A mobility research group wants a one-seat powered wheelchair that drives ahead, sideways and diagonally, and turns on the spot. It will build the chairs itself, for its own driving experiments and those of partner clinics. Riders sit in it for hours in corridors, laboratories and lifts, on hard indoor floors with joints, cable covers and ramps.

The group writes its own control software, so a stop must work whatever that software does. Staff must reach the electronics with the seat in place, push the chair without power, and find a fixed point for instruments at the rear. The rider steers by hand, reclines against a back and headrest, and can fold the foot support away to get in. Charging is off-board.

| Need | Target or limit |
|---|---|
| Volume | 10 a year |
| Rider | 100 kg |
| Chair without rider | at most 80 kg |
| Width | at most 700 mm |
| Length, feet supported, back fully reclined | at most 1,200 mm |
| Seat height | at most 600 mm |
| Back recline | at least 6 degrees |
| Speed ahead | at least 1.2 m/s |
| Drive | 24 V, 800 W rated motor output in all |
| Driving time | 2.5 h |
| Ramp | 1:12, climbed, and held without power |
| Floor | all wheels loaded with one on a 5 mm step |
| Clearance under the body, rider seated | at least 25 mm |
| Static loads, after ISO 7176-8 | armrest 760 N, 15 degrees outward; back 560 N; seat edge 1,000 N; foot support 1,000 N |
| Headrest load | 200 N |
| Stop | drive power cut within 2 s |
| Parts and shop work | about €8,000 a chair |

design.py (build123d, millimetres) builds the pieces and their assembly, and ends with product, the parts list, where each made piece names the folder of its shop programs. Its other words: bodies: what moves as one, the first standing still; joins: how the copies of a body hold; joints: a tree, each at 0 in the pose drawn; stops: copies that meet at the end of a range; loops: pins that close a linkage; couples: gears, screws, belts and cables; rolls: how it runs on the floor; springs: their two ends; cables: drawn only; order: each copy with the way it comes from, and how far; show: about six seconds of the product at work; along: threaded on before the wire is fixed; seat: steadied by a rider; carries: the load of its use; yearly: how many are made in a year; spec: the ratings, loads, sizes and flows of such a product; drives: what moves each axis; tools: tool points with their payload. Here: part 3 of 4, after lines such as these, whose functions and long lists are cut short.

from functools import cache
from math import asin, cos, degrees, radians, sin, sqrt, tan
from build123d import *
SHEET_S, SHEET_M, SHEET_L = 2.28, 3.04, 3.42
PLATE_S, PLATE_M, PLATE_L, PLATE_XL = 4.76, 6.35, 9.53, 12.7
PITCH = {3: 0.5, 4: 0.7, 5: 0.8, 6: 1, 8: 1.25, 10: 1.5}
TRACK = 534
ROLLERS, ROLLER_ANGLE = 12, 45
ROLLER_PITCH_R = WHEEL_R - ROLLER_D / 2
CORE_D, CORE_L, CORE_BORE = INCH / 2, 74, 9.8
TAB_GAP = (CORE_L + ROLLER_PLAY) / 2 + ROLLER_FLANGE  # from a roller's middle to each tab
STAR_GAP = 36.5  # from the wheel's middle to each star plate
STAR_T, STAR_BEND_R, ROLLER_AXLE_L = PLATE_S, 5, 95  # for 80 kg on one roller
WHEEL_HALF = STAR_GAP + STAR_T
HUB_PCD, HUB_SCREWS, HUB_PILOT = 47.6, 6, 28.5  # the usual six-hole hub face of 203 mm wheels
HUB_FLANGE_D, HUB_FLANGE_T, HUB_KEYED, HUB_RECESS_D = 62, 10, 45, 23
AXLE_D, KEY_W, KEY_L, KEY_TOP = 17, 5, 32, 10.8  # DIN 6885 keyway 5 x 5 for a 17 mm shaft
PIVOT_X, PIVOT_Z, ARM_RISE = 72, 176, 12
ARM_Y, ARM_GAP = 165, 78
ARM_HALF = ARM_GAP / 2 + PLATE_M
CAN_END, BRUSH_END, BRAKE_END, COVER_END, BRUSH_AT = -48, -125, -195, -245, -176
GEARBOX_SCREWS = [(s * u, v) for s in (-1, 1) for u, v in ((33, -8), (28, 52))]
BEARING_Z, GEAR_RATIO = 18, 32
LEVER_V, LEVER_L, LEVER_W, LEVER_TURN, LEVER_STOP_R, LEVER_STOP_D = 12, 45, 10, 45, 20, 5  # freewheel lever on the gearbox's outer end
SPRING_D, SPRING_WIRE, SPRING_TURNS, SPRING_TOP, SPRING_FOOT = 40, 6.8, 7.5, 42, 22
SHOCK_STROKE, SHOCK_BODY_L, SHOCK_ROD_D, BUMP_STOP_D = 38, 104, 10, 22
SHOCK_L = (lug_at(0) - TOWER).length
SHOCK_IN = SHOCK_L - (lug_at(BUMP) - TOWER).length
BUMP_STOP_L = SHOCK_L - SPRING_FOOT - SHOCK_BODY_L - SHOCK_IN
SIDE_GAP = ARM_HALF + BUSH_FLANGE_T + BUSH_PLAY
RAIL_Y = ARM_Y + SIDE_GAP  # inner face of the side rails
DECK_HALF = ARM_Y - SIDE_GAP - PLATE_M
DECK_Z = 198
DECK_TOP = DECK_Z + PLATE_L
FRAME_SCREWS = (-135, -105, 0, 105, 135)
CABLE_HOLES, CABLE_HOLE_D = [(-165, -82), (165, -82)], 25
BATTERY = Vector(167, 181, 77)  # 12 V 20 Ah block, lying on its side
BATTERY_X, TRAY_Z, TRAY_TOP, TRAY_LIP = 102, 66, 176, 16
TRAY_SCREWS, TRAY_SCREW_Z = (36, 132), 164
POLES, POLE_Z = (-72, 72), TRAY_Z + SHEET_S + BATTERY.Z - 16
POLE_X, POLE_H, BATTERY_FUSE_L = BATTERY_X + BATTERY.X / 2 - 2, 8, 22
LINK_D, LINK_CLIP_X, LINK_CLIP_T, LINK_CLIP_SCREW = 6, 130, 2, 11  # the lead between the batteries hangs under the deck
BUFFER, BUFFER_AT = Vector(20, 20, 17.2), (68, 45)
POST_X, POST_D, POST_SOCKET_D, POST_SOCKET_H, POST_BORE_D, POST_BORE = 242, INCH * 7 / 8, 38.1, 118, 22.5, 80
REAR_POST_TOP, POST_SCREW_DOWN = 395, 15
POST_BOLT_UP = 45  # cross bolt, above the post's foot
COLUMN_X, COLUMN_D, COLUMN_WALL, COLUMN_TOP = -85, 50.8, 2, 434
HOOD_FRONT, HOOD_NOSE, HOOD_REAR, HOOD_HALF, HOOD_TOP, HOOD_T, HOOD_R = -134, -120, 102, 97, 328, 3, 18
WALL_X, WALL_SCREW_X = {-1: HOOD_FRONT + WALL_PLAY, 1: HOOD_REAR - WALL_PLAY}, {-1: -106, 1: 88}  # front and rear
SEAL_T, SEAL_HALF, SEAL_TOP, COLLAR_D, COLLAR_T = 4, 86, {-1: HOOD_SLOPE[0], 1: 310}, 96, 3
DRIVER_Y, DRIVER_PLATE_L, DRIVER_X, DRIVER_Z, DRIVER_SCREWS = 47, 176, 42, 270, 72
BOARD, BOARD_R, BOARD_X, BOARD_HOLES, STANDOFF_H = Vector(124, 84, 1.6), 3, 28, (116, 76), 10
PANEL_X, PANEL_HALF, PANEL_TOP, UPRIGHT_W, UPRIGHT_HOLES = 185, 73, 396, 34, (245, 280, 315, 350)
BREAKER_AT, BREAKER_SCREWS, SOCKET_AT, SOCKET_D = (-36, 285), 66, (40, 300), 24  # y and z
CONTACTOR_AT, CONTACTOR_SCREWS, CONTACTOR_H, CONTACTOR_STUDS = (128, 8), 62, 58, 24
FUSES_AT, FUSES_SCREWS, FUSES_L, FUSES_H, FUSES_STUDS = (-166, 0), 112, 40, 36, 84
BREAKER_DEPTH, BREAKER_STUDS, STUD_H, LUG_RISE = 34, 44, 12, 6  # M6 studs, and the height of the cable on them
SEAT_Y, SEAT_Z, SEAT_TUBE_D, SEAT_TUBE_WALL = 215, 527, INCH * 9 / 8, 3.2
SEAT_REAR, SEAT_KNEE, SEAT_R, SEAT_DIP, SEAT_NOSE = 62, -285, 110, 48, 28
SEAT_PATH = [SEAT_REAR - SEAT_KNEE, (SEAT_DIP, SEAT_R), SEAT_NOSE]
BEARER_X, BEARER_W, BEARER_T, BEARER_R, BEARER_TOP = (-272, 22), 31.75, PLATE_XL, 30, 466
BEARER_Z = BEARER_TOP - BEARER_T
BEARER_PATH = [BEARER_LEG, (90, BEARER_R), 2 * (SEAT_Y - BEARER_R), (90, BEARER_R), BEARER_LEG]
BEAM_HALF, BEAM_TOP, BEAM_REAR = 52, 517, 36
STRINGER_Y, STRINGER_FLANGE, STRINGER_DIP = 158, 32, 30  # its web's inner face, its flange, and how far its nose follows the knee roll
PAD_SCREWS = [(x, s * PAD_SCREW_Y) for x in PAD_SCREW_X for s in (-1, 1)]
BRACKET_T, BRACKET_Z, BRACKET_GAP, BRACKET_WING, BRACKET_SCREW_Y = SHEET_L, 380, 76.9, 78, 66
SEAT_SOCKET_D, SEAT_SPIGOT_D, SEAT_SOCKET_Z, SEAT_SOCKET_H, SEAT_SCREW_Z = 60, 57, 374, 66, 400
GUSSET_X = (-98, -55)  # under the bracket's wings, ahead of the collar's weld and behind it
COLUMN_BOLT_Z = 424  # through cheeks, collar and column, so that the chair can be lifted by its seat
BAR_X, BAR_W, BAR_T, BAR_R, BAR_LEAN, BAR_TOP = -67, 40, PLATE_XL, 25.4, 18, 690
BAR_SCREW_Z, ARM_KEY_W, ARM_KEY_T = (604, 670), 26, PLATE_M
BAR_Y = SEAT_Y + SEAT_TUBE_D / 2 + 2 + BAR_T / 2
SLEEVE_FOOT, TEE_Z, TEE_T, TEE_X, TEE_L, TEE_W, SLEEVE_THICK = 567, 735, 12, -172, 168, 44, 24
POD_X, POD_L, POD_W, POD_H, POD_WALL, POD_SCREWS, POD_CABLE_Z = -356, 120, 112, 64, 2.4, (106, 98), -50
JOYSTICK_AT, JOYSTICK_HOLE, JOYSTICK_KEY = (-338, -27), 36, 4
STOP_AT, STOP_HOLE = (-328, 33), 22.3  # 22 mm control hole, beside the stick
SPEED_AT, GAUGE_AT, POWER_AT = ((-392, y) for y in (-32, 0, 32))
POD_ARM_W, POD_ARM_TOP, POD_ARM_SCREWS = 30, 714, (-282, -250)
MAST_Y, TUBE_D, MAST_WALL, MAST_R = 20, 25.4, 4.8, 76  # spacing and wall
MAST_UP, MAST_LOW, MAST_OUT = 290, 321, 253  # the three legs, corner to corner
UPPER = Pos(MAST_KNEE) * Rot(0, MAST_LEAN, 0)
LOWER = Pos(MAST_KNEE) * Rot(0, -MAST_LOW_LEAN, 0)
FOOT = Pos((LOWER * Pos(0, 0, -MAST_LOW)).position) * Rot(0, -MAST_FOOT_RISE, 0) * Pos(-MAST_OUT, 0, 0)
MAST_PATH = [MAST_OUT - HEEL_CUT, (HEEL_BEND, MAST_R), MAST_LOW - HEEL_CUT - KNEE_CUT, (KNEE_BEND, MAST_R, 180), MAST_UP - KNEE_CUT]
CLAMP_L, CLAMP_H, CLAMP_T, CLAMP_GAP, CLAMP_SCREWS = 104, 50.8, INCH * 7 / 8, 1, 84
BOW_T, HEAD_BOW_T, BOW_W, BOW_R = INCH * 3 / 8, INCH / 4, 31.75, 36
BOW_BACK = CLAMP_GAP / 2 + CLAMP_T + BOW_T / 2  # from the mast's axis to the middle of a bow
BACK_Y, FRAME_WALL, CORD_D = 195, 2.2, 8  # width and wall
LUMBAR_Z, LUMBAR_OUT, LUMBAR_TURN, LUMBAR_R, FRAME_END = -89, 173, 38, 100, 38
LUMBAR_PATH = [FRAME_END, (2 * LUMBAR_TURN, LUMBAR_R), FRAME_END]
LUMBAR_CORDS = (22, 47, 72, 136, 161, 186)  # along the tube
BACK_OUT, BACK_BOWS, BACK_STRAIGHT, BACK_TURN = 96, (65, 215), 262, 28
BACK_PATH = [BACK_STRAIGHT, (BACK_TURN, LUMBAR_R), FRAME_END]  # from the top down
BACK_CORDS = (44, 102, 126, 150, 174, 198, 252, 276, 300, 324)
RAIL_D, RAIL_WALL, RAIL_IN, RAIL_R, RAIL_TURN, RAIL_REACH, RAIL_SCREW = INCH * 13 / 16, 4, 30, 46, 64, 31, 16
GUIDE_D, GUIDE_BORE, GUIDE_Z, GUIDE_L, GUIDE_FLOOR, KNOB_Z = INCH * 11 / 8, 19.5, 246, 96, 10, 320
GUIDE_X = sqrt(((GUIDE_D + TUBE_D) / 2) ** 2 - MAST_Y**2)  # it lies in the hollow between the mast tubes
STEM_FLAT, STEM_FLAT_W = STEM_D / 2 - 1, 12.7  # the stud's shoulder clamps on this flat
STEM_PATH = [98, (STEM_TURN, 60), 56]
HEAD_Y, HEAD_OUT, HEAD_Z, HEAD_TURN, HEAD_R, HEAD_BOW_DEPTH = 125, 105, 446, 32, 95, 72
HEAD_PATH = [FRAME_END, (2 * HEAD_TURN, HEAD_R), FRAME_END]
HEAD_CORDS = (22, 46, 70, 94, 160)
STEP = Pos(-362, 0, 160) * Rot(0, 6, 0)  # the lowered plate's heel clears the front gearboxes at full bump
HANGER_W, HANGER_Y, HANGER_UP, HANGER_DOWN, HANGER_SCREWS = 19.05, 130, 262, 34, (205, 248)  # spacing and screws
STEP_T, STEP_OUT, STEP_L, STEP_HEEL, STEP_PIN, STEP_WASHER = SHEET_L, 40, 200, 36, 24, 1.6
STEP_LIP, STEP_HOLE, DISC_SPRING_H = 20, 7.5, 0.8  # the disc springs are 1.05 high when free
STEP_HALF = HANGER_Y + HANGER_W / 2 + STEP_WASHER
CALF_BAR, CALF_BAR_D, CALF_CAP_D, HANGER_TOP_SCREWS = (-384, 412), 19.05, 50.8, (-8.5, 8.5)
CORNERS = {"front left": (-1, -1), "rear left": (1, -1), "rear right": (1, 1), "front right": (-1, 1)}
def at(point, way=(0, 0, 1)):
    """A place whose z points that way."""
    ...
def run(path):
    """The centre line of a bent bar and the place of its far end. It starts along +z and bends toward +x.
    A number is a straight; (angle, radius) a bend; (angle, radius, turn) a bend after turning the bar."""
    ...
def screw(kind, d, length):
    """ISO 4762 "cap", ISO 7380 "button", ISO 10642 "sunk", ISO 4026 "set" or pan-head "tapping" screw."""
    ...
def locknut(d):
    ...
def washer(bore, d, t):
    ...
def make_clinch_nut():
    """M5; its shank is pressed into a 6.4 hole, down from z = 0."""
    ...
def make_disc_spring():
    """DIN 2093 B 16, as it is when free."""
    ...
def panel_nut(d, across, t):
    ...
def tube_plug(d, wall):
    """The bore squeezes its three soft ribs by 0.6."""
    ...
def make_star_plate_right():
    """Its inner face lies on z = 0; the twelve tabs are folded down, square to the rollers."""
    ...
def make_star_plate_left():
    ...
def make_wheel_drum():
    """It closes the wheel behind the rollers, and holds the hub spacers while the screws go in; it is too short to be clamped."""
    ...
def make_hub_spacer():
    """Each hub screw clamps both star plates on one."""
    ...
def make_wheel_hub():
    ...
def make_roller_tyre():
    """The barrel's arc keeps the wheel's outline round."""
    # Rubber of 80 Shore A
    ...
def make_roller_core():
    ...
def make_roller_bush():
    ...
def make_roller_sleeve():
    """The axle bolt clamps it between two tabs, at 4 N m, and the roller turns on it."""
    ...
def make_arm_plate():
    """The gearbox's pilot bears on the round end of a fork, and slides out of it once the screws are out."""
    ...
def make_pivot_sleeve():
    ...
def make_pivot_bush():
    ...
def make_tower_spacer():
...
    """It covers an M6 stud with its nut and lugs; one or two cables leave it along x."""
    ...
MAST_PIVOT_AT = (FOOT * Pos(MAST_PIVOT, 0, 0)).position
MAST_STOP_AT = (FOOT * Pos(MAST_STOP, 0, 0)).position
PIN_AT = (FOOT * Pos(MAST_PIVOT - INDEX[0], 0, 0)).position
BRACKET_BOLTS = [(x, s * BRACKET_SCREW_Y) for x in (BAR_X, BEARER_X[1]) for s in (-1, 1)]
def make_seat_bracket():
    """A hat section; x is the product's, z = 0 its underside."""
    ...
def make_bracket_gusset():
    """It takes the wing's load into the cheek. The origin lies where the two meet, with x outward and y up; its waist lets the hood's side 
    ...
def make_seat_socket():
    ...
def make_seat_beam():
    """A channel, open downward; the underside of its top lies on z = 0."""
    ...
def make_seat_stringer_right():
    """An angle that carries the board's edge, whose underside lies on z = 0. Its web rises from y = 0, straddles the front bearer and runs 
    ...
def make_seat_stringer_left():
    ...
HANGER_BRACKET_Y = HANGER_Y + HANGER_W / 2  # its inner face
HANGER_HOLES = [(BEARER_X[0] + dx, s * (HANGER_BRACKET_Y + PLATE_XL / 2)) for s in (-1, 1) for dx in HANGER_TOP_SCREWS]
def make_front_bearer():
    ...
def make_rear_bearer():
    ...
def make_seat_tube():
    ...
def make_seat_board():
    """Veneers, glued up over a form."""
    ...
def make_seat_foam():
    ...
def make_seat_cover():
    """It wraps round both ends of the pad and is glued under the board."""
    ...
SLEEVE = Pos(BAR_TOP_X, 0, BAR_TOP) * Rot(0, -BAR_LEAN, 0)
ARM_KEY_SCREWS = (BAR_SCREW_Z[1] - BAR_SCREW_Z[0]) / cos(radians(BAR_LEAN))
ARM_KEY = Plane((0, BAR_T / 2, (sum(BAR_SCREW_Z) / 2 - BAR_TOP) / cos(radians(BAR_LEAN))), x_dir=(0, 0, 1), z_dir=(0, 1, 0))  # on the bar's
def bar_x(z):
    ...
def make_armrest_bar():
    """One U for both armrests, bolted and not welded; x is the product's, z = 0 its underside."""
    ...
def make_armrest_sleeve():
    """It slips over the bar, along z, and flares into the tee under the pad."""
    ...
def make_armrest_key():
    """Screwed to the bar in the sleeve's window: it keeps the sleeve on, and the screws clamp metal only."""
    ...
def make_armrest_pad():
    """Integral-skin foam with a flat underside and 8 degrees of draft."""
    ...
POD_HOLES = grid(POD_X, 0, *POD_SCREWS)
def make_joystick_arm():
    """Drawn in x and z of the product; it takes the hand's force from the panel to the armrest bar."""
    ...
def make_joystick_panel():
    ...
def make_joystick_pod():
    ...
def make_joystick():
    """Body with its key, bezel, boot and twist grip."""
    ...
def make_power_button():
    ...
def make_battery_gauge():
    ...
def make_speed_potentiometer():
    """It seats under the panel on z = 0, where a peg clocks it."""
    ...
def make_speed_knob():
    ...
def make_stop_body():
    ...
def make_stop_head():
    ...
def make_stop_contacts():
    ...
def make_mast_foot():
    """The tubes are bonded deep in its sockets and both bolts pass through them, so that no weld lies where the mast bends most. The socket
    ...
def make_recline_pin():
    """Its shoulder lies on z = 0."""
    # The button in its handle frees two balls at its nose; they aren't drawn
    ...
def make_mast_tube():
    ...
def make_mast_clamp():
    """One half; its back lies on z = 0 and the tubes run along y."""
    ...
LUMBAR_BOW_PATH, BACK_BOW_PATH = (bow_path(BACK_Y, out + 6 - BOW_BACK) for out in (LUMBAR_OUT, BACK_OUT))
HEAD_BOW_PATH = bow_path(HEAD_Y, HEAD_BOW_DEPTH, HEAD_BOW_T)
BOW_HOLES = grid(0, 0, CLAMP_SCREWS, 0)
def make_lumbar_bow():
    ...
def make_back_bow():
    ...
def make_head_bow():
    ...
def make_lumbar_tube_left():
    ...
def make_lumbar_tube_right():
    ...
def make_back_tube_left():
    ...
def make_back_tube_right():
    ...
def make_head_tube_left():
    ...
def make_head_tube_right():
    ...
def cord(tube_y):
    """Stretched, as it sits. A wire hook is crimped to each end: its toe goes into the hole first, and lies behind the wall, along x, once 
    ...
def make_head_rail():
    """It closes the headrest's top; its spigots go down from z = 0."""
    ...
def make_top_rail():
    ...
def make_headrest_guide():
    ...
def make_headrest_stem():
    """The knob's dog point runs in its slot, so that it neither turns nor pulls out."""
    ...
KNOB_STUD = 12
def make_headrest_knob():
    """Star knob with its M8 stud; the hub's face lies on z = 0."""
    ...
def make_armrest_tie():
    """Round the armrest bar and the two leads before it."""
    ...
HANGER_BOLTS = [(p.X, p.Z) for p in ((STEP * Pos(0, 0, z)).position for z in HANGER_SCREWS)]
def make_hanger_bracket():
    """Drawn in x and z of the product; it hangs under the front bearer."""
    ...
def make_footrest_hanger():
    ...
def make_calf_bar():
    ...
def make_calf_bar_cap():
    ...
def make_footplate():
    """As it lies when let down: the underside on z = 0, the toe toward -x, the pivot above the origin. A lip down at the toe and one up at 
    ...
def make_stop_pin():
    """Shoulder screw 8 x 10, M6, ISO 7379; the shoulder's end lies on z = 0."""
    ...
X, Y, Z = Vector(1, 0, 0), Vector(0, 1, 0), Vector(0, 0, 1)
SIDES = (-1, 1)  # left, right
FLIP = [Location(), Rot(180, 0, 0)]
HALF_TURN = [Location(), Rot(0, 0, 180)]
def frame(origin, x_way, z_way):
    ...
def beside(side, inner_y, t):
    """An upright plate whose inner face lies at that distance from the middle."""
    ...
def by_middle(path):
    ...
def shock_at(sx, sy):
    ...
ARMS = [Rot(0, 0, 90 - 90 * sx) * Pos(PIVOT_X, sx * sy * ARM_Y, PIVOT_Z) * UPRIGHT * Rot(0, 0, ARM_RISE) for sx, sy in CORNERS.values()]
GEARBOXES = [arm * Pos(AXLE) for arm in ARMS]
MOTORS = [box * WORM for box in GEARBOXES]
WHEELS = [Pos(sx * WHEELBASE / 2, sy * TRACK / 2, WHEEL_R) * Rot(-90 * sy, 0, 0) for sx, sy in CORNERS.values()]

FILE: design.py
AXLES = [wheel * Pos(0, 0, ARM_Y - TRACK / 2) for wheel in WHEELS]
HANDS = [sx * sy for sx, sy in CORNERS.values()]  # from above, the top rollers form an X
LEVERS = [box * LEVER * Rot(0, 0, -hand * LEVER_TURN / 2) for box, hand in zip(GEARBOXES, HANDS)]  # in drive, each leans toward its wheel
HUB_SPOTS = [wheel * spot for wheel in WHEELS for spot in PolarLocations(HUB_PCD / 2, HUB_SCREWS)]
ROLLER_PLACES = [wheel * Rot(0, 0, 360 * k / ROLLERS) * Pos(ROLLER_PITCH_R, 0, 0) * Rot(-hand * ROLLER_ANGLE, 0, 0) for wheel, hand in zip(WHEELS, HANDS) for k in range(ROLLERS)]
SHOCKS = [shock_at(*c) for c in CORNERS.values()]
TOWER_EYES = [at(shock.position, Y * sy) for shock, (sx, sy) in zip(SHOCKS, CORNERS.values())]
LUG_EYES = [at((shock * Pos(0, 0, SHOCK_L)).position, Y * sy) for shock, (sx, sy) in zip(SHOCKS, CORNERS.values())]
DRIVERS = [frame((sx * DRIVER_X, sy * (DRIVER_Y + SHEET_M), DRIVER_Z), X * -sy, Y * sy) for sx, sy in CORNERS.values()]
PANEL = frame((PANEL_X, 0, DECK_TOP), Z, X)
BREAKER = PANEL * Pos(BREAKER_AT[1] - DECK_TOP, -BREAKER_AT[0], 0)
BREAKER_BACK = PANEL_X - BREAKER_DEPTH
STUD_BOOTS = [*(frame((BREAKER_BACK, BREAKER_AT[0], BREAKER_AT[1] + s * BREAKER_STUDS / 2), -Y, -X) for s in SIDES),
              *(frame((CONTACTOR_AT[0], CONTACTOR_AT[1] + s * CONTACTOR_STUDS / 2, DECK_TOP + CONTACTOR_H), out, Z) for s, out in zip(SIDES, (-Y, -X))),
              *(frame((FUSES_AT[0], s * FUSES_STUDS / 2, DECK_TOP + FUSES_H), out, Z) for s, out in zip(SIDES, (-Y, X)))]
TRAY_SPOTS = [at((sx * x, s * DECK_HALF, TRAY_SCREW_Z), Y * s) for s in SIDES for sx in (1, -1) for x in TRAY_SCREWS]
LINK_CLIPS = [Pos(x, y, DECK_Z) * FLIP[1] for x, y in LINK_CLIP_HOLES]
POST_BOLTS = [at((s * POST_X, 0, POST_Z + POST_BOLT_UP), Y) for s in SIDES]
COLUMN_BOLT = at((COLUMN_X, 0, COLUMN_BOLT_Z), -Y)
SEAT_TUBES = [frame((SEAT_REAR, s * SEAT_Y, SEAT_Z), -Z, -X) for s in SIDES]
BEARERS = [frame((x, 0, BEARER_Z + BEARER_T / 2), Y, -Z) * by_middle(BEARER_PATH) for x in BEARER_X]
ARM_KEYS = [Pos(0, s * BAR_Y, 0) * SLEEVE * ARM_KEY.location for s in SIDES]
POD_ARM_Y = BAR_Y + BAR_T / 2 + ARM_KEY_T
POD_Y = POD_ARM_Y + PLATE_XL / 2
POD = Pos(0, POD_Y, POD_ARM_TOP + PLATE_S)
MAST_TUBES = [FOOT * frame((0, s * MAST_Y, 0), Z, X) for s in SIDES]
CHEEK_Y = BRACKET_GAP / 2 + BRACKET_T
MAST_BOLTS = [at(p + Y * s * CHEEK_Y, Y * s) for s in SIDES for p in (MAST_PIVOT_AT, MAST_STOP_AT)]
PIN = frame(PIN_AT + Y * CHEEK_Y, X, Y)
CLAMPS = [LOWER * Pos(0, 0, LUMBAR_Z), *(UPPER * Pos(0, 0, z) for z in BACK_BOWS)]
CLAMP_HALVES = [[clamp * frame((-s * (CLAMP_T + CLAMP_GAP / 2), 0, 0), Y, X * s) for s in (1, -1)] for clamp in CLAMPS]
BOWS = [clamp * frame((-BOW_BACK, 0, 0), Y, X) for clamp in CLAMPS]
LUMBAR_TUBES = [CLAMPS[0] * Pos(-LUMBAR_OUT, s * BACK_Y, 0) * run([FRAME_END, (LUMBAR_TURN, LUMBAR_R)])[1].inverse() for s in SIDES]
BACK_TUBES = [UPPER * frame((-BACK_OUT, s * BACK_Y, MAST_UP), X, -Z) for s in SIDES]
HEAD_TUBES = [UPPER * Pos(-HEAD_OUT, s * HEAD_Y, HEAD_Z) * run([FRAME_END, (HEAD_TURN, HEAD_R)])[1].inverse() for s in SIDES]
STEM = UPPER * Pos(GUIDE_X, 0, GUIDE_Z + GUIDE_FLOOR) * Rot(0, 0, 180)
HEAD_BOW = STEM * run(STEM_PATH)[1] * frame((0, 0, HEAD_BOW_T / 2), Y, -Z)
HEAD_RAIL = HEAD_TUBES[0] * run(HEAD_PATH)[1] * Rot(0, 0, 90)
FOOTPLATE = STEP * Rot(0, 90, 0) * Pos(0, 0, -STEP_OUT - STEP_T)


def cords_between(tubes, path, distances):
    middle, line = Pos(0, -tubes[0].position.Y, 0) * tubes[0], run(path)[0]
    return [middle * frame(line @ (s / line.length), line % (s / line.length), Y) for s in distances]


def tube_ends(tubes, path):
    return [end for tube in tubes for end in (tube * FLIP[1], tube * run(path)[1])]


LEFT_SCREWS, RIGHT_SCREWS = ([key * Pos(x, y, ARM_KEY_T) for x, y in grid(0, 0, ARM_KEY_SCREWS, 0)] for key in ARM_KEYS)
STEP_BOLTS = [STEP * at((0, s * (STEP_HALF + STEP_T + STEP_WASHER), 0), Y * s) for s in SIDES]
ARMREST_TIE = Pos(bar_x(554), BAR_Y, 554) * Rot(0, -BAR_LEAN, 0)
SEAT_PLUGS = tube_ends(SEAT_TUBES, SEAT_PATH)
FRAME_PLUGS = tube_ends(LUMBAR_TUBES, LUMBAR_PATH) + tube_ends(BACK_TUBES, BACK_PATH)[1::2] + tube_ends(HEAD_TUBES, HEAD_PATH)[0::2]
MAST_PLUGS = tube_ends(MAST_TUBES, MAST_PATH)[1::2]


def each(piece, places):
    return [place * piece for place in places]


if __name__ == "__main__":
    bearing_in, bearing_out = washer(AXLE_D - 0.02, 24.4, 12), washer(24.5, 40, 12)
    assembly = Compound(children=[
        Pos(0, 0, DECK_Z) * make_deck(),  # Deck-1
        *each(make_inner_frame(), [turn * beside(-1, DECK_HALF, PLATE_M) for turn in HALF_TURN]),  # Inner frame
        *each(screw("sunk", 5, 16), [at((x, s * (DECK_HALF + PLATE_M), DECK_Z + PLATE_L / 2), Y * s) for s in SIDES for x in FRAME_SCREWS]),  # Frame screw
        *each(make_cable_bush(), [Pos(x, y, DECK_TOP) for x, y in CABLE_HOLES]),  # Cable bush
        *each(make_pivot_shaft(), [at((s * PIVOT_X, 0, PIVOT_Z), Y) for s in SIDES]),  # Pivot shaft
        *each(make_side_rail(), [beside(s, RAIL_Y, PLATE_M) for s in SIDES]),  # Side rail
        *each(make_pivot_cap(), [Pos(sx * PIVOT_X, 0, PIVOT_Z) * beside(sy, RAIL_Y + PLATE_M, SHEET_M) for sx, sy in CORNERS.values()]),  # Pivot cap
        *each(screw("button", 8, 20), [at((sx * PIVOT_X, sy * (RAIL_Y + PLATE_M + SHEET_M), PIVOT_Z), Y * sy) for sx, sy in CORNERS.values()]),  # Pivot screw
        *each(make_arm_plate(), [arm * Pos(0, 0, z) for arm in ARMS for z in (-ARM_HALF, ARM_GAP / 2)]),  # Arm plate
        *each(make_pivot_sleeve(), ARMS),  # Pivot sleeve
        *each(make_pivot_bush(), [arm * flip * Pos(0, 0, -ARM_HALF) for arm in ARMS for flip in FLIP]),  # Pivot bush
        *each(screw("button", 6, 16), [box * at((u, v, s * ARM_HALF), Z * s) for box in GEARBOXES for s in (-1, 1) for u, v in GEARBOX_SCREWS]),  # Gearbox screw
        *each(make_gearbox_case(), GEARBOXES),  # Gearbox case
        *each(make_freewheel_lever(), LEVERS),  # Freewheel lever
        *each(make_output_shaft(), AXLES),  # Output shaft
        *each(bearing_in, [axle * flip * Pos(0, 0, BEARING_Z) for axle in AXLES for flip in FLIP]),  # Output bearing inner ring
        *each(bearing_out, [axle * flip * Pos(0, 0, BEARING_Z) for axle in AXLES for flip in FLIP]),  # Output bearing outer ring
        *each(washer(22.04, 40, 7), [axle * Pos(0, 0, ARM_GAP / 2 - 2) for axle in AXLES]),  # Shaft seal
        *each(make_gearbox_cap(), [axle * FLIP[1] * Pos(0, 0, ARM_GAP / 2 - 2) for axle in AXLES]),  # Gearbox cap
        *each(make_motor_can(), MOTORS),  # Motor stator
        *each(make_motor_armature(), MOTORS),  # Motor armature
        *each(washer(8, 22, 7), [motor * Pos(0, 0, z) for motor in MOTORS for z in (BRAKE_END, CAN_END)]),  # Armature bearing
        *each(make_brush_housing(), MOTORS),  # Brush housing
        *each(make_motor_brush(), [motor * at((0, 0, BRUSH_AT), X * s) for motor in MOTORS for s in (1, -1)]),  # Motor brush
        *each(make_motor_brake(), MOTORS),  # Motor brake
        *each(make_motor_encoder(), MOTORS),  # Motor encoder
        *each(make_brake_cover(), MOTORS),  # Brake cover
        *each(make_shock_body(), SHOCKS),  # Shock body
        *each(make_shock_rod(), SHOCKS),  # Shock rod
        *each(make_bump_stop(), [shock * Pos(0, 0, SHOCK_BODY_L + SHOCK_IN) for shock in SHOCKS]),  # Bump stop
        *each(make_shock_spring(), [shock * Pos(0, 0, SPRING_TOP) for shock in SHOCKS]),  # Shock spring
        *each(make_tower_spacer(), [eye * flip for eye in TOWER_EYES for flip in FLIP]),  # Tower spacer
        *each(make_lug_spacer(), [eye * flip for eye in LUG_EYES for flip in FLIP]),  # Lug spacer
        *each(screw("cap", 8, 120), [eye * Pos(0, 0, SIDE_GAP + PLATE_M) for eye in TOWER_EYES]),  # Tower bolt
        *each(locknut(8), [eye * FLIP[1] * Pos(0, 0, SIDE_GAP + PLATE_M) for eye in TOWER_EYES]),  # Tower nut
        *each(screw("cap", 8, 100), [eye * Pos(0, 0, ARM_HALF) for eye in LUG_EYES]),  # Lug bolt
        *each(locknut(8), [eye * FLIP[1] * Pos(0, 0, ARM_HALF) for eye in LUG_EYES]),  # Lug nut
        *each(make_wheel_hub(), [axle * Pos(0, 0, AXLE_COLLAR) for axle in AXLES]),  # Wheel hub
        *each(make_wheel_key(), [axle * Pos(AXLE_D / 2 - 3, 0, KEY_Z) for axle in AXLES]),  # Wheel key
        *each(washer(6.4, 22, 3), [axle * Pos(0, 0, AXLE_COLLAR + HUB_KEYED) for axle in AXLES]),  # Axle washer
        *each(screw("cap", 6, 16), [axle * Pos(0, 0, AXLE_COLLAR + HUB_KEYED + 3) for axle in AXLES]),  # Axle screw
        *each(make_star_plate_right(), [wheel * flip * Pos(0, 0, STAR_GAP) for wheel in WHEELS[0::2] for flip in FLIP]),  # Right hand star plate
        *each(make_star_plate_left(), [wheel * flip * Pos(0, 0, STAR_GAP) for wheel in WHEELS[1::2] for flip in FLIP]),  # Left hand star plate
        *each(make_wheel_drum(), WHEELS),  # Wheel drum
        *each(make_hub_spacer(), HUB_SPOTS),  # Hub spacer
        *each(screw("cap", 5, 90), [spot * Pos(0, 0, WHEEL_HALF) for spot in HUB_SPOTS]),  # Hub screw
        *each(make_roller_tyre(), ROLLER_PLACES),  # Roller tyre
        *each(make_roller_core(), ROLLER_PLACES),  # Roller core
        *each(make_roller_bush(), [roller * flip * Pos(0, 0, CORE_L / 2) for roller in ROLLER_PLACES for flip in FLIP]),  # Roller bush
        *each(make_roller_sleeve(), ROLLER_PLACES),  # Roller sleeve
        *each(screw("cap", 5, ROLLER_AXLE_L), [roller * Pos(0, 0, TAB_GAP + STAR_T) for roller in ROLLER_PLACES]),  # Roller axle
        *each(locknut(5), [roller * FLIP[1] * Pos(0, 0, TAB_GAP + STAR_T) for roller in ROLLER_PLACES]),  # Roller nut
        *each(make_battery_tray(), [turn * Pos(BATTERY_X, 0, TRAY_Z) for turn in HALF_TURN]),  # Battery tray
        *each(make_clinch_nut(), [spot * FLIP[1] * Pos(0, 0, SHEET_S) for spot in TRAY_SPOTS]),  # Tray nut
        *each(screw("sunk", 5, 12), [spot * Pos(0, 0, PLATE_M) for spot in TRAY_SPOTS]),  # Tray screw
        *each(make_battery_buffer(), [at((sx * BATTERY_X + dx * BUFFER_AT[0], s * (DECK_HALF - SHEET_S), TRAY_Z + BUFFER_AT[1]), Y * -s) for s in SIDES for sx in (1, -1) for dx in SIDES]),  # Battery buffer
        *each(make_battery(), [turn * Pos(BATTERY_X, 0, TRAY_Z + SHEET_S) for turn in HALF_TURN]),  # Battery
        *each(make_battery_fuse(), [turn * at((POLE_X, POLES[0], POLE_Z), X) for turn in HALF_TURN]),  # Battery fuse
        *each(make_terminal_boot(), [turn * at((POLE_X - POLE_H, POLES[1], POLE_Z), X) for turn in HALF_TURN]),  # Terminal boot
        *each(make_link_clip(), LINK_CLIPS),  # Link clip
        *each(screw("button", 5, 8), [clip * Pos(0, 0, LINK_CLIP_T) for clip in LINK_CLIPS]),  # Link clip screw
        *each(make_battery_strap(), [turn * Pos(BATTERY_X, 0, TRAY_Z) for turn in HALF_TURN]),  # Battery strap
        *each(make_driver_plate(), [turn * Pos(0, DRIVER_Y, DECK_TOP) for turn in HALF_TURN]),  # Driver plate

        *each(screw("button", 5, 12), [Pos(x, y, DECK_TOP + SHEET_M) for x, y in DECK_SCREWS]),  # Deck screw
        *each(make_driver_sink(), DRIVERS),  # Driver heat sink
        *each(make_driver_board(), DRIVERS),  # Motor driver
        *each(make_driver_terminals(), DRIVERS),  # Driver terminals
        *each(screw("button", 3, 6), [driver * Pos(x, y, 3) for driver in DRIVERS for x, y in grid(0, 0, 0, DRIVER_SCREWS)]),  # Driver screw
        *each(make_standoff(), [Pos(x, y, DECK_TOP) for x, y in STANDOFF_HOLES]),  # Standoff
        Pos(BOARD_X, 0, DECK_TOP + STANDOFF_H) * make_controller_board(),  # Controller board-1
        *each(screw("cap", 3, 6), [Pos(x, y, DECK_TOP + STANDOFF_H + BOARD.Z) for x, y in STANDOFF_HOLES]),  # Board screw
        Pos(*CONTACTOR_AT, DECK_TOP) * make_contactor(),  # Contactor-1
        Pos(*FUSES_AT, DECK_TOP) * make_fuse_block(),  # Fuse block-1
        Pos(*FUSES_AT, DECK_TOP + FUSES_H) * make_fuse_cover(),  # Fuse cover-1
        PANEL * make_rear_panel(),  # Rear panel-1
        BREAKER * make_main_breaker(),  # Main breaker-1
        *each(screw("button", 4, 8), [BREAKER * Pos(x, y, SHEET_M) for x, y in grid(0, 0, BREAKER_SCREWS, 0)]),  # Breaker screw
        PANEL * Pos(SOCKET_AT[1] - DECK_TOP, -SOCKET_AT[0], SHEET_M) * make_charge_socket(),  # Charge socket-1
        *each(make_stud_boot(), STUD_BOOTS),  # Stud boot
        *each(make_cable_clamp(), [Pos(x, y, DECK_TOP) * HALF_TURN[x < 0] for x, y in CLIP_HOLES]),  # Cable clamp
        Pos(0, 0, 0) * make_hood_front_wall(),  # Hood front wall-1
        Pos(0, 0, 0) * make_hood_rear_wall(),  # Hood rear wall-1
        frame((WALL_X[-1] - SEAL_T, 0, 0), Y, X) * make_front_cable_seal(),  # Front cable seal-1
        frame((WALL_X[1], 0, 0), Y, X) * make_rear_cable_seal(),  # Rear cable seal-1
        Pos(0, 0, HOOD_TOP - HOOD_T) * make_hood_side_left(),  # Left hood side-1
        Pos(0, 0, HOOD_TOP - HOOD_T) * make_hood_side_right(),  # Right hood side-1
        Pos(0, 0, HOOD_TOP) * make_hood_lid(),  # Hood lid-1
        *each(washer(3.2, 7, 0.5), [Pos(x, y, HOOD_TOP + HOOD_T) for x, y in HOOD_HOLES]),  # Hood washer
        *each(screw("button", 3, 10), [Pos(x, y, HOOD_TOP + HOOD_T + 0.5) for x, y in HOOD_HOLES]),  # Hood screw
        Pos(COLUMN_X, 0, HOOD_TOP + HOOD_T) * make_column_collar(),  # Column collar-1
        *each(make_post_socket(), [Pos(s * POST_X, 0, DECK_TOP) for s in SIDES]),  # Post socket
        *each(screw("cap", 10, 25), [at((s * POST_X, 0, DECK_Z), -Z) for s in SIDES]),  # Post socket screw
        *each(screw("set", 8, 8), [at((s * POST_X, POST_D / 2 + 8, DECK_TOP + POST_SOCKET_H - POST_SCREW_DOWN), Y) for s in SIDES]),  # Post set screw
        Pos(-POST_X, 0, BEAM_TOP - SHEET_L - FRONT_POST_L) * make_front_post(),  # Front post-1
        Pos(POST_X, 0, POST_Z) * make_rear_post(),  # Rear post-1
        Pos(-POST_X, 0, BEAM_TOP) * screw("cap", 6, 16),  # Post screw-1
        *each(screw("cap", 6, 50), [bolt * Pos(0, 0, POST_SOCKET_D / 2) for bolt in POST_BOLTS]),  # Post bolt
        *each(locknut(6), [bolt * FLIP[1] * Pos(0, 0, POST_SOCKET_D / 2) for bolt in POST_BOLTS]),  # Post nut
        Pos(COLUMN_X, 0, DECK_TOP) * make_column_flange(),  # Column flange-1
        Pos(COLUMN_X, 0, DECK_TOP) * make_seat_column(),  # Seat column-1
        *each(screw("cap", 6, 16), [Pos(x, y, DECK_TOP + PLATE_S) for x, y in COLUMN_HOLES]),  # Column screw
        Pos(0, 0, BRACKET_Z) * make_seat_bracket(),  # Seat bracket-1
        *each(make_bracket_gusset(), [frame((x, s * CHEEK_Y, BEARER_Z - BRACKET_T), Y * s, X * s) for s in SIDES for x in GUSSET_X]),  # Bracket gusset
        Pos(COLUMN_X, 0, SEAT_SOCKET_Z) * make_seat_socket(),  # Seat socket-1
        at((COLUMN_X - COLUMN_D / 2 - 6, 0, SEAT_SCREW_Z), -X) * screw("set", 6, 6),  # Column set screw-1
        COLUMN_BOLT * Pos(0, 0, CHEEK_Y) * screw("cap", 8, 100),  # Column bolt-1
        COLUMN_BOLT * FLIP[1] * Pos(0, 0, CHEEK_Y) * locknut(8),  # Column nut-1
        Pos(0, 0, BEAM_TOP - SHEET_L) * make_seat_beam(),  # Seat beam-1
        BEARERS[0] * make_front_bearer(),  # Front bearer-1
        BEARERS[1] * make_rear_bearer(),  # Rear bearer-1
        Pos(0, -STRINGER_Y, BEAM_TOP) * make_seat_stringer_left(),  # Left seat stringer-1
        Pos(0, STRINGER_Y, BEAM_TOP) * make_seat_stringer_right(),  # Right seat stringer-1
        *each(make_seat_tube(), SEAT_TUBES),  # Seat tube
        *each(tube_plug(SEAT_TUBE_D, SEAT_TUBE_WALL), SEAT_PLUGS),  # Seat tube plug
        Pos(0, 0, BEARER_Z) * make_armrest_bar(),  # Armrest bar-1
        *each(screw("cap", 8, 30), [at((x, y, BEARER_Z - BRACKET_T), -Z) for x, y in BRACKET_BOLTS]),  # Seat bolt
        *each(locknut(8), [Pos(x, y, BEARER_TOP) for x, y in BRACKET_BOLTS]),  # Seat nut
        Pos(0, 0, BEAM_TOP) * make_seat_board(),  # Seat board-1
        Pos(0, 0, BEAM_TOP) * make_seat_foam(),  # Seat foam-1
        Pos(0, 0, BEAM_TOP) * make_seat_cover(),  # Seat cover-1
        *each(screw("tapping", 4.2, 13), [at((x, y, BEAM_TOP - SHEET_L - 0.8), -Z) for x, y in PAD_SCREWS]),  # Seat pad screw
        *each(washer(4.3, 9, 0.8), [at((x, y, BEAM_TOP - SHEET_L), -Z) for x, y in PAD_SCREWS]),  # Seat pad washer
        *each(make_armrest_sleeve(), [Pos(0, s * BAR_Y, 0) * SLEEVE for s in SIDES]),  # Armrest sleeve
        *each(make_armrest_key(), ARM_KEYS),  # Armrest key
        *each(screw("button", 8, 16), LEFT_SCREWS),  # Armrest screw
        *each(screw("cap", 8, 30), [spot * Pos(0, 0, PLATE_XL) for spot in RIGHT_SCREWS]),  # Joystick arm screw
        *each(make_armrest_pad(), [Pos(TEE_X, s * BAR_Y, TEE_Z + TEE_T) for s in SIDES]),  # Armrest pad
        beside(1, POD_ARM_Y, PLATE_XL) * make_joystick_arm(),  # Joystick arm-1
        *each(screw("button", 6, 16), [POD * Pos(x, 0, 0) for x in POD_ARM_SCREWS]),  # Panel screw
        POD * Pos(0, 0, -PLATE_S) * make_joystick_panel(),  # Joystick panel-1
        POD * Pos(POD_X, 0, -PLATE_S) * make_joystick_pod(),  # Joystick pod-1
        *each(screw("tapping", 4.2, 13), [POD * Pos(x, y, 0) for x, y in POD_HOLES]),  # Pod screw
        POD * Pos(*JOYSTICK_AT, 0) * make_joystick(),  # Joystick-1
        POD * Pos(*JOYSTICK_AT, -PLATE_S - 5) * washer(JOYSTICK_HOLE - 0.4, 44, 5),  # Joystick nut-1
        POD * Pos(*STOP_AT, 0) * make_stop_body(),  # Emergency stop body-1
        POD * Pos(*STOP_AT, 0) * make_stop_head(),  # Emergency stop head-1
        POD * Pos(*STOP_AT, -PLATE_S - 6) * washer(22, 29, 6),  # Emergency stop nut-1
        POD * Pos(*STOP_AT, 0) * make_stop_contacts(),  # Emergency stop contacts-1
        POD * Pos(*POWER_AT, 0) * make_power_button(),  # Power button-1
        POD * Pos(*POWER_AT, -PLATE_S - 3) * panel_nut(16, 18, 3),  # Power button nut-1
        POD * Pos(*GAUGE_AT, 0) * make_battery_gauge(),  # Battery gauge-1
        POD * Pos(*GAUGE_AT, -PLATE_S - 6) * washer(22, 29, 6),  # Battery gauge nut-1
        POD * Pos(*SPEED_AT, -PLATE_S) * make_speed_potentiometer(),  # Speed potentiometer-1
        POD * Pos(*SPEED_AT, 0) * panel_nut(7, 10, 2.5),  # Potentiometer nut-1
        POD * Pos(*SPEED_AT, 1) * make_speed_knob(),  # Speed knob-1
        FOOT * make_mast_foot(),  # Mast foot-1
        *each(washer(10.5, 20, 2), MAST_BOLTS),  # Mast washer
        *each(screw("cap", 10, 100), [spot * Pos(0, 0, 2) for spot in MAST_BOLTS[:2]]),  # Mast bolt
        *each(locknut(10), [spot * Pos(0, 0, 2) for spot in MAST_BOLTS[2:]]),  # Mast nut
        PIN * make_recline_pin(),  # Recline pin-1
        *each(make_mast_tube(), MAST_TUBES),  # Mast tube
        *each(tube_plug(TUBE_D, MAST_WALL), MAST_PLUGS),  # Mast plug
        *each(make_mast_clamp(), CLAMP_HALVES[0] + CLAMP_HALVES[1]),  # Mast clamp
        *each(make_mast_clamp(), CLAMP_HALVES[2]),  # Top mast clamp
        *each(screw("cap", 6, 65), [bow * at((x, y, -BOW_T / 2), -Z) for bow in BOWS for x, y in BOW_HOLES]),  # Clamp screw
        *each(locknut(6), [halves[1] * at((x, y, 0), -Z) for halves in CLAMP_HALVES for x, y in BOW_HOLES]),  # Clamp nut
        BOWS[0] * by_middle(LUMBAR_BOW_PATH) * make_lumbar_bow(),  # Lumbar bow-1
        *each(make_back_bow(), [bow * by_middle(BACK_BOW_PATH) for bow in BOWS[1:]]),  # Back bow
        LUMBAR_TUBES[0] * make_lumbar_tube_left(),  # Left lumbar tube-1
        LUMBAR_TUBES[1] * make_lumbar_tube_right(),  # Right lumbar tube-1
        BACK_TUBES[0] * make_back_tube_left(),  # Left back tube-1
        BACK_TUBES[1] * make_back_tube_right(),  # Right back tube-1
        *each(cord(BACK_Y), cords_between(LUMBAR_TUBES, LUMBAR_PATH, LUMBAR_CORDS) + cords_between(BACK_TUBES, BACK_PATH, BACK_CORDS)),  # Back cord
        UPPER * Pos(-BACK_OUT, -BACK_Y, MAST_UP - RAIL_IN) * make_top_rail(),  # Top rail-1
        *each(screw("button", 4, 8), [UPPER * at((-BACK_OUT, s * (BACK_Y - TUBE_D / 2), MAST_UP - RAIL_SCREW), Y * -s) for s in SIDES]),  # Top rail screw
        UPPER * Pos(GUIDE_X, 0, GUIDE_Z) * make_headrest_guide(),  # Headrest guide-1
        UPPER * at((GUIDE_X + STEM_FLAT + KNOB_STUD, 0, KNOB_Z), X) * make_headrest_knob(),  # Headrest knob-1
        STEM * make_headrest_stem(),  # Headrest stem-1
        HEAD_BOW * by_middle(HEAD_BOW_PATH) * make_head_bow(),  # Head bow-1
        HEAD_TUBES[0] * make_head_tube_left(),  # Left head tube-1
        HEAD_TUBES[1] * make_head_tube_right(),  # Right head tube-1
        *each(cord(HEAD_Y), cords_between(HEAD_TUBES, HEAD_PATH, HEAD_CORDS)),  # Head cord
        HEAD_RAIL * make_head_rail(),  # Head rail-1
        *each(tube_plug(TUBE_D, FRAME_WALL), FRAME_PLUGS),  # Frame plug
        ARMREST_TIE * make_armrest_tie(),  # Armrest tie-1
        *each(make_hanger_bracket(), [beside(s, HANGER_BRACKET_Y, PLATE_XL) for s in SIDES]),  # Hanger bracket
        *each(screw("cap", 6, 25), [Pos(x, y, BEARER_TOP) for x, y in HANGER_HOLES]),  # Hanger bracket screw
        *each(make_footrest_hanger(), [STEP * Pos(0, s * HANGER_Y, 0) for s in SIDES]),  # Footrest hanger
        *each(screw("cap", 6, 30), [at((x, s * (HANGER_BRACKET_Y + PLATE_XL), z), Y * s) for s in SIDES for x, z in HANGER_BOLTS]),  # Hanger screw
        at((CALF_BAR[0], 0, CALF_BAR[1]), Y) * make_calf_bar(),  # Calf bar-1
        *each(make_calf_bar_cap(), [at((CALF_BAR[0], s * (HANGER_BRACKET_Y + PLATE_XL), CALF_BAR[1]), Y * s) for s in SIDES]),  # Calf bar cap
        *each(screw("button", 8, 30), [at((CALF_BAR[0], s * (HANGER_BRACKET_Y + PLATE_XL + 6), CALF_BAR[1]), Y * s) for s in SIDES]),  # Calf bar screw
        FOOTPLATE * make_footplate(),  # Footplate-1
        *each(washer(8.4, 16, STEP_WASHER), [STEP * at((0, s * y, 0), Y * s) for y in (HANGER_BRACKET_Y, STEP_HALF + STEP_T) for s in SIDES]),  # Friction washer
        *each(washer(8.4, 16, STEP_WASHER), STEP_BOLTS),  # Footplate washer
        *each(make_disc_spring(), [bolt * Pos(0, 0, STEP_WASHER) for bolt in STEP_BOLTS]),  # Disc spring
        *each(screw("cap", 8, 40), [bolt * Pos(0, 0, STEP_WASHER + DISC_SPRING_H) for bolt in STEP_BOLTS]),  # Footplate bolt
        *each(locknut(8), [STEP * at((0, s * (HANGER_Y - HANGER_W / 2), 0), Y * -s) for s in SIDES]),  # Footplate nut
        *each(make_stop_pin(), [STEP * at((0, s * HANGER_BRACKET_Y, -STEP_PIN), Y * s) for s in SIDES]),  # Footplate stop pin
    ])


# ---- The product
def n(piece, *numbers):
    """Names of copies: n("Nut", 1, 2), or n("Nut") for the only one."""
    return [f"{piece}-{k}" for k in numbers or (1,)]


def lot(piece, count, k=0):
    """The k-th lot of so many copies."""
    return n(piece, *range(k * count + 1, (k + 1) * count + 1))


def xyz(v):
    return [round(c, 4) for c in (v.position if isinstance(v, Location) else Vector(v))]


def way(place, local=Z):
    return (place * Pos(local)).position - place.position


def made(material, finish, folder=None):
    return {"folder": folder, "material": material, "finish": finish}


def bought(name, material, finish, grams, *threads):
    return {"bought": name, "material": material, "finish": finish, "grams": grams, **({"threads": list(threads)} if threads else {})}


def thread(d, start, end, male=False, pitch=None):
    return {"male": male, "d": d, "pitch": pitch or PITCH[d], "from": list(start), "to": list(end)}


def standard(name, finish="zinc steel"):
    return {"bought": name, "finish": finish}


AL, AL_HARD, AL_SHEET, STEEL = "aluminium 6061-T6", "aluminium 7075-T6", "aluminium 5052-H32", "structural steel S355"
BRIGHT, SILVER, BLACK, DARK_STEEL = "aluminium", "#c4c6cc paint", "black paint", "blackened steel"
GEARMOTOR = ("wheelchair gear motor 24 V 200 W 4200 rpm, brushed and suppressed, worm gearbox 32:1, spring-applied brake 0.5 N m, encoder 100 pulses, "
             "freewheel clutch with a detented release lever and an interlock switch")
SHOCK = f"coil shock absorber 165 mm, stroke {SHOCK_STROKE} mm with a {BUMP_STOP_L:.0f} mm polyurethane bump stop on the rod, spring 79 N/mm preloaded 2 mm, eyes 12 x 24"
DRIVER = "H-bridge motor driver 24 V 30 A, PWM and direction inputs"
STOP, M22_NUT = "latching emergency stop button 22 mm", "mounting nut M22 x 1.5"
JOYSTICK = "three-axis Hall joystick 5 V, keyed"
POWER = "panel push button 16 mm, latching, flush, 3 A, with a 5 V ring lamp"
GAUGE = "LED battery gauge for 24 V lead-acid, 22 mm, panel mount"
SPEED = "rotary potentiometer 20 mm, 10k linear, sealed, D shaft, M7"
FUSES = "blade fuse block with a cover, two feeds and a minus bus: four fuses 20 A; one 3 A and one 7.5 A"
PIECES = {
    "Deck": made(AL, BLACK), "Inner frame": made(AL, BLACK), "Side rail": made(AL, BRIGHT), "Pivot shaft": made("steel C45", "steel"), "Pivot cap": made("brass C260", "brass"),
    "Arm plate": made(AL, BRIGHT), "Pivot sleeve": made(AL, BRIGHT), "Pivot bush": made("phosphor bronze", "bronze"), "Tower spacer": made(AL_HARD, BRIGHT), "Lug spacer": made(AL_HARD, BRIGHT),
    "Wheel hub": made(AL, BLACK), "Right hand star plate": made(AL_SHEET, BRIGHT), "Left hand star plate": made(AL_SHEET, BRIGHT), "Wheel drum": made("PA12", "black plastic"),
    "Hub spacer": made(AL, BRIGHT), "Roller tyre": made("rubber NR", "#9c9d9a rubber"), "Roller core": made(AL, BRIGHT), "Roller sleeve": made(AL_HARD, BRIGHT),
    "Battery tray": made(AL_SHEET, BLACK), "Driver plate": made(AL_SHEET, BLACK), "Controller board": made("FR4", "green plastic"), "Rear panel": made(AL_SHEET, BRIGHT),
    **{piece: made("acrylic", "#262227 clear") for piece in ("Left hood side", "Right hood side", "Hood lid")},
    "Hood front wall": made("PA12", "black plastic"), "Hood rear wall": made("PA12", "black plastic"),
    "Front cable seal": made("foam", "black foam"), "Rear cable seal": made("foam", "black foam"), "Column collar": made("rubber EPDM", "black rubber"),
    "Post socket": made(AL, BRIGHT), "Front post": made(AL, BRIGHT), "Rear post": made(AL, BRIGHT),
    "Column flange": made(STEEL, BLACK), "Seat column": made(STEEL, BLACK), "Seat bracket": made(STEEL, BLACK), "Bracket gusset": made(STEEL, BLACK), "Seat socket": made(STEEL, BLACK),
    "Seat beam": made(AL_SHEET, SILVER), "Front bearer": made(AL, SILVER), "Rear bearer": made(AL, SILVER), "Seat tube": made(AL, SILVER), "Armrest bar": made(AL_SHEET, SILVER),
    "Left seat stringer": made(AL_SHEET, SILVER), "Right seat stringer": made(AL_SHEET, SILVER), "Armrest key": made(AL, BLACK), "Head rail": made("PA12", "black plastic"),
    "Seat board": made("plywood", "plywood"), "Seat foam": made("foam", "#8d8d98 foam"), "Seat cover": made("fabric", "#a9a7b8 fabric"),
    "Armrest sleeve": made("PA12", "black plastic"), "Armrest pad": made("foam", "black foam"), "Joystick arm": made(AL, BLACK), "Joystick panel": made(AL, BLACK), "Joystick pod": made("PA12", "black plastic"),
    "Mast foot": made(AL, SILVER), "Mast tube": made(AL, SILVER), "Mast clamp": made(AL, BLACK), "Top mast clamp": made(AL, SILVER, "mast_clamp"),
    "Lumbar bow": made(AL, SILVER), "Back bow": made(AL, SILVER), "Head bow": made(AL, SILVER), "Top rail": made(AL, BLACK), "Headrest guide": made(AL, SILVER), "Headrest stem": made(AL, SILVER),
    **{f"{side} {tube} tube": made(AL, SILVER) for side in ("Left", "Right") for tube in ("lumbar", "back", "head")},
    "Hanger bracket": made(AL, BLACK), "Footrest hanger": made(AL, BRIGHT), "Calf bar": made(AL, BRIGHT), "Calf bar cap": made(AL, BRIGHT), "Footplate": made(AL_SHEET, BRIGHT),

    "Gearbox case": bought(GEARMOTOR, "aluminium", "#55585c paint", 620, *(thread(6, (u, v, s * ARM_GAP / 2), (u, v, s * (ARM_GAP / 2 - 13))) for u, v in GEARBOX_SCREWS for s in (1, -1))),
    "Freewheel lever": bought(GEARMOTOR, "PA6-GF30", "yellow plastic", 14),
    "Output shaft": bought(GEARMOTOR, "steel", "steel", 420, thread(6, (0, 0, AXLE_END), (0, 0, AXLE_END - 18))),
    "Output bearing inner ring": bought(GEARMOTOR, "steel", "steel", 22), "Output bearing outer ring": bought(GEARMOTOR, "steel", "steel", 43),
    "Shaft seal": bought(GEARMOTOR, "rubber NBR", "black rubber", 8), "Gearbox cap": bought(GEARMOTOR, "steel", "black paint", 10),
    "Motor stator": bought(GEARMOTOR, "steel", BLACK, 600), "Motor armature": bought(GEARMOTOR, "steel", "copper", 750), "Armature bearing": bought(GEARMOTOR, "steel", "steel", 12),
    "Brush housing": bought(GEARMOTOR, "aluminium", BRIGHT, 170), "Motor brush": bought(GEARMOTOR, "bakelite", "black plastic", 9),
    "Motor brake": bought(GEARMOTOR, "steel", "zinc steel", 220), "Motor encoder": bought(GEARMOTOR, "PC", "blue plastic", 15), "Brake cover": bought(GEARMOTOR, "ABS", "black plastic", 35),
    "Shock body": bought(SHOCK, "aluminium", BRIGHT, 130), "Shock rod": bought(SHOCK, "steel", "chrome", 100), "Shock spring": bought(SHOCK, "spring steel", BLACK, 180),
    "Bump stop": bought(SHOCK, "TPU", "black rubber", 9),
    "Driver heat sink": bought(DRIVER, "aluminium", BLACK, 75), "Motor driver": bought(DRIVER, "FR4", "#b01e32 plastic", 40), "Driver terminals": bought(DRIVER, "PA6", "black plastic", 20),
    "Battery": bought("sealed lead-acid battery 12 V 20 Ah, 181 x 77 x 167", "ABS", "#2b2c30 plastic", 5900,
                      *(thread(5, (POLE_X - BATTERY_X, y, BATTERY.Z - 16), (POLE_X - BATTERY_X - POLE_H, y, BATTERY.Z - 16)) for y in POLES)),
    "Battery fuse": bought("insulated battery terminal fuse 80 A 58 V DC, M5", "PA6", "red plastic", 24, thread(5, (0, 0, 0), (0, 0, 1 - POLE_H), True)),
    "Battery buffer": bought("self-adhesive buffer 20 x 20 x 17", "rubber", "black rubber", 6),
    "Battery strap": bought("hook-and-loop battery strap 38 mm", "fabric", "black fabric", 25),
    "Contactor": bought("DC contactor 100 A, coil 24 V 4 W", "PA6", "#34363c plastic", 220),
    "Fuse block": bought(FUSES, "PA6", "#34363c plastic", 160), "Fuse cover": bought(FUSES, "PC", "clear", 7),
    "Main breaker": bought("circuit breaker and isolator 60 A 48 V DC, panel mount", "PA6", "#1c2140 plastic", 140, *(thread(4, (x, y, 0), (x, y, -9)) for x, y in grid(0, 0, BREAKER_SCREWS, 0))),
    "Charge socket": bought("XLR charge socket with inhibit pin, snap-in", "PA6", "black plastic", 18),
    "Joystick": bought(JOYSTICK, "PA6", "black plastic", 110, thread(JOYSTICK_HOLE - 0.4, (0, 0, -14), (0, 0, 0), True, 1.5)),
    "Joystick nut": bought(JOYSTICK, "PA6", "black plastic", 5, thread(JOYSTICK_HOLE - 0.4, (0, 0, 0), (0, 0, 5), False, 1.5)),
    "Emergency stop body": bought(STOP, "PA6", "yellow plastic", 14, thread(22, (0, 0, -13), (0, 0, -0.5), True, 1.5)), "Emergency stop head": bought(STOP, "PA6", "red plastic", 14),
    "Emergency stop nut": bought(M22_NUT, "PA6", "grey plastic", 4, thread(22, (0, 0, 0), (0, 0, 6), False, 1.5)), "Emergency stop contacts": bought("snap-on contact block, 2 NC, 24 V DC 3 A", "PA6", "grey plastic", 28),
    "Power button": bought(POWER, "stainless steel 304", "stainless steel", 16, thread(16, (0, 0, 0), (0, 0, -15), True, 1)),
    "Power button nut": bought(POWER, "brass", "nickel", 2.4, thread(16, (0, 0, 0), (0, 0, 3), False, 1)),
    "Battery gauge": bought(GAUGE, "PC", "green plastic", 14, thread(22, (0, 0, -14), (0, 0, -0.5), True, 1.5)), "Battery gauge nut": bought(M22_NUT, "PA6", "grey plastic", 4, thread(22, (0, 0, 0), (0, 0, 6), False, 1.5)),
    "Speed potentiometer": bought(SPEED, "steel", "zinc steel", 10, thread(7, (0, 0, 1), (0, 0, 8), True, 0.75)), "Potentiometer nut": bought(SPEED, "brass", "nickel", 0.8, thread(7, (0, 0, 0), (0, 0, 2.5), False, 0.75)),
    "Speed knob": bought("plain pointer knob 20 x 16, push-on, for a 6 mm D shaft", "ABS", "black plastic", 3),
    "Roller bush": bought("flanged plain bush 8 x 10 x 7.5, flange 15, plastic", "filled pa6 with solid lubricant", "dark grey plastic", 0.45),
    "Recline pin": bought("ball lock pin 8 x 85, T handle, stainless, 28 kN double shear", "stainless steel 304", "stainless steel", 48),
    "Disc spring": {**bought("disc spring DIN 2093 B, 16 x 8.2 x 0.6, 410 N", "spring steel 51CrV4", DARK_STEEL, 0.7), "flexible": True},
    "Wheel key": bought("parallel key DIN 6885 A 5 x 5 x 32", "steel", "steel", 6), "Axle washer": bought("shaft end washer 6.4 x 22 x 3", "steel", DARK_STEEL, 8),
    "Cable bush": bought("snap-in cable bush for a 25 mm hole in 9.5 mm", "PA6", "black plastic", 2), "Cable clamp": bought("stand-off cable clamp 11 mm, for M5", "PA6", "black plastic", 4),
    "Link clip": bought("P-clip cable clamp 6 mm, for M5", "PA6", "black plastic", 1), "Armrest tie": bought("cable tie 4.8 x 200", "PA6", "black plastic", 1),
    "Terminal boot": bought("terminal boot for M5", "rubber", "black rubber", 2), "Stud boot": bought("right-angle terminal boot for M6 studs", "rubber", "black rubber", 4),
    "Standoff": bought("hexagon standoff M3 x 10, male-female", "brass", "brass", 2, thread(3, (0, 0, 0), (0, 0, -6), True), thread(3, (0, 0, STANDOFF_H), (0, 0, STANDOFF_H - 7))),
    "Back cord": bought("elastic cord 8 mm with crimped wire hooks, 320 mm free", "rubber", "black rubber", 20), "Head cord": bought("elastic cord 8 mm with crimped wire hooks, 200 mm free", "rubber", "black rubber", 13),
    "Seat tube plug": bought("ribbed tube end plug for 28.6 x 3.2", "TPE", "black plastic", 4), "Mast plug": bought("ribbed tube end plug for 25.4 x 4.8", "TPE", "black plastic", 3),
    "Frame plug": bought("ribbed tube end plug for 25.4 x 2.2", "TPE", "black plastic", 3),
    "Headrest knob": bought("star knob 50, M8x16 stud with dog point", "PA6-GF30", "black plastic", 45, thread(8, (0, 0, 0), (0, 0, -KNOB_STUD), True)),
    "Footplate stop pin": bought("shoulder screw 8 x 10, M6, ISO 7379, 12.9, with thread lock", "steel", DARK_STEEL, 11, thread(6, (0, 0, 0), (0, 0, -11), True)),
    "Friction washer": {"bought": "NYLON M8"}, "Hood washer": {"bought": "NYLON M3"},
    **{piece: standard(name) for name, pieces in {
        "ISO4762 M8x120": ["Tower bolt"], "ISO4762 M8x100": ["Lug bolt"], "ISO4762 M8x30": ["Seat bolt"], "ISO4762 M8x40": ["Footplate bolt"], "ISO4762 M6x50": ["Post bolt"], "ISO4762 M5x95": ["Roller axle"],
        "ISO7040 M8": ["Tower nut", "Lug nut", "Seat nut", "Footplate nut", "Column nut"], "ISO7040 M5": ["Roller nut"], "ISO7040 M6": ["Clamp nut", "Post nut"], "ISO7040 M10": ["Mast nut"], "CLINCH M5": ["Tray nut"],
        "ISO7089 M4": ["Seat pad washer"], "ISO7089 M8": ["Footplate washer"], "ISO7089 M10": ["Mast washer"], "TAPPING 4.2x13": ["Seat pad screw", "Pod screw"],
        "ISO7380 M4x8": ["Breaker screw"], "ISO7380 M3x10": ["Hood screw"], "ISO4762 M3x6": ["Board screw"]}.items() for piece in pieces},
    # The rollers shake the chair, so the screws of its structure are locked. Hood, breaker and board have no thread lock, which cracks plastics.
    **{piece: standard(f"{name} with thread lock") for name, pieces in {
        "ISO10642 M5x16": ["Frame screw"], "ISO10642 M5x12": ["Tray screw"], "ISO7380 M8x20": ["Pivot screw"], "ISO4762 M6x16": ["Axle screw", "Post screw", "Column screw"], "ISO7380 M5x8": ["Link clip screw"],
        "ISO7380 M5x12": ["Deck screw"], "ISO7380 M3x6": ["Driver screw"], "ISO4762 M10x25": ["Post socket screw"], "ISO4026 M8x8": ["Post set screw"], "ISO4026 M6x6": ["Column set screw"],
        "ISO7380 M4x8": ["Top rail screw"], "ISO4762 M6x25": ["Hanger bracket screw"], "ISO4762 M6x30": ["Hanger screw"], "ISO4762 M8x30": ["Joystick arm screw"], "ISO7380 M8x30": ["Calf bar screw"]}.items() for piece in pieces},
    **{piece: standard(name, DARK_STEEL) for piece, name in {
        "Hub screw": "ISO4762 M5x90 with thread lock", "Gearbox screw": "ISO7380 M6x16 with thread lock", "Panel screw": "ISO7380 M6x16 with thread lock", "Armrest screw": "ISO7380 M8x16 with thread lock",
        "Mast bolt": "ISO4762 M10x100", "Column bolt": "ISO4762 M8x100", "Clamp screw": "ISO4762 M6x65"}.items()},
}
for name, piece in PIECES.items():
    if "folder" in piece:
        piece["folder"] = piece["folder"] or name.lower().replace(" ", "_")


def put(copies, source=Z, travel=40):
    return {"put": copies, "from": xyz(source), "travel": travel}


def group(name, *steps):
    return {"group": name, "steps": list(steps)}


def left_right(piece, count, travel, inward=False, first=0):
    """One lot goes in from the left, the next from the right; inward: each from the middle."""
    return [put(lot(piece, count, first + k), Y * (-s if inward else s), travel) for k, s in enumerate(SIDES)]


def plugs(piece, places, numbers):
    return [put(n(piece, k), way(places[k - 1]), 20) for k in numbers]


bodies, joints, joins, loops, couples, springs, stops, drives = {"chassis": []}, [], [], [], [], [], [], []
arm_steps, shock_steps, wheel_steps = [], [], []
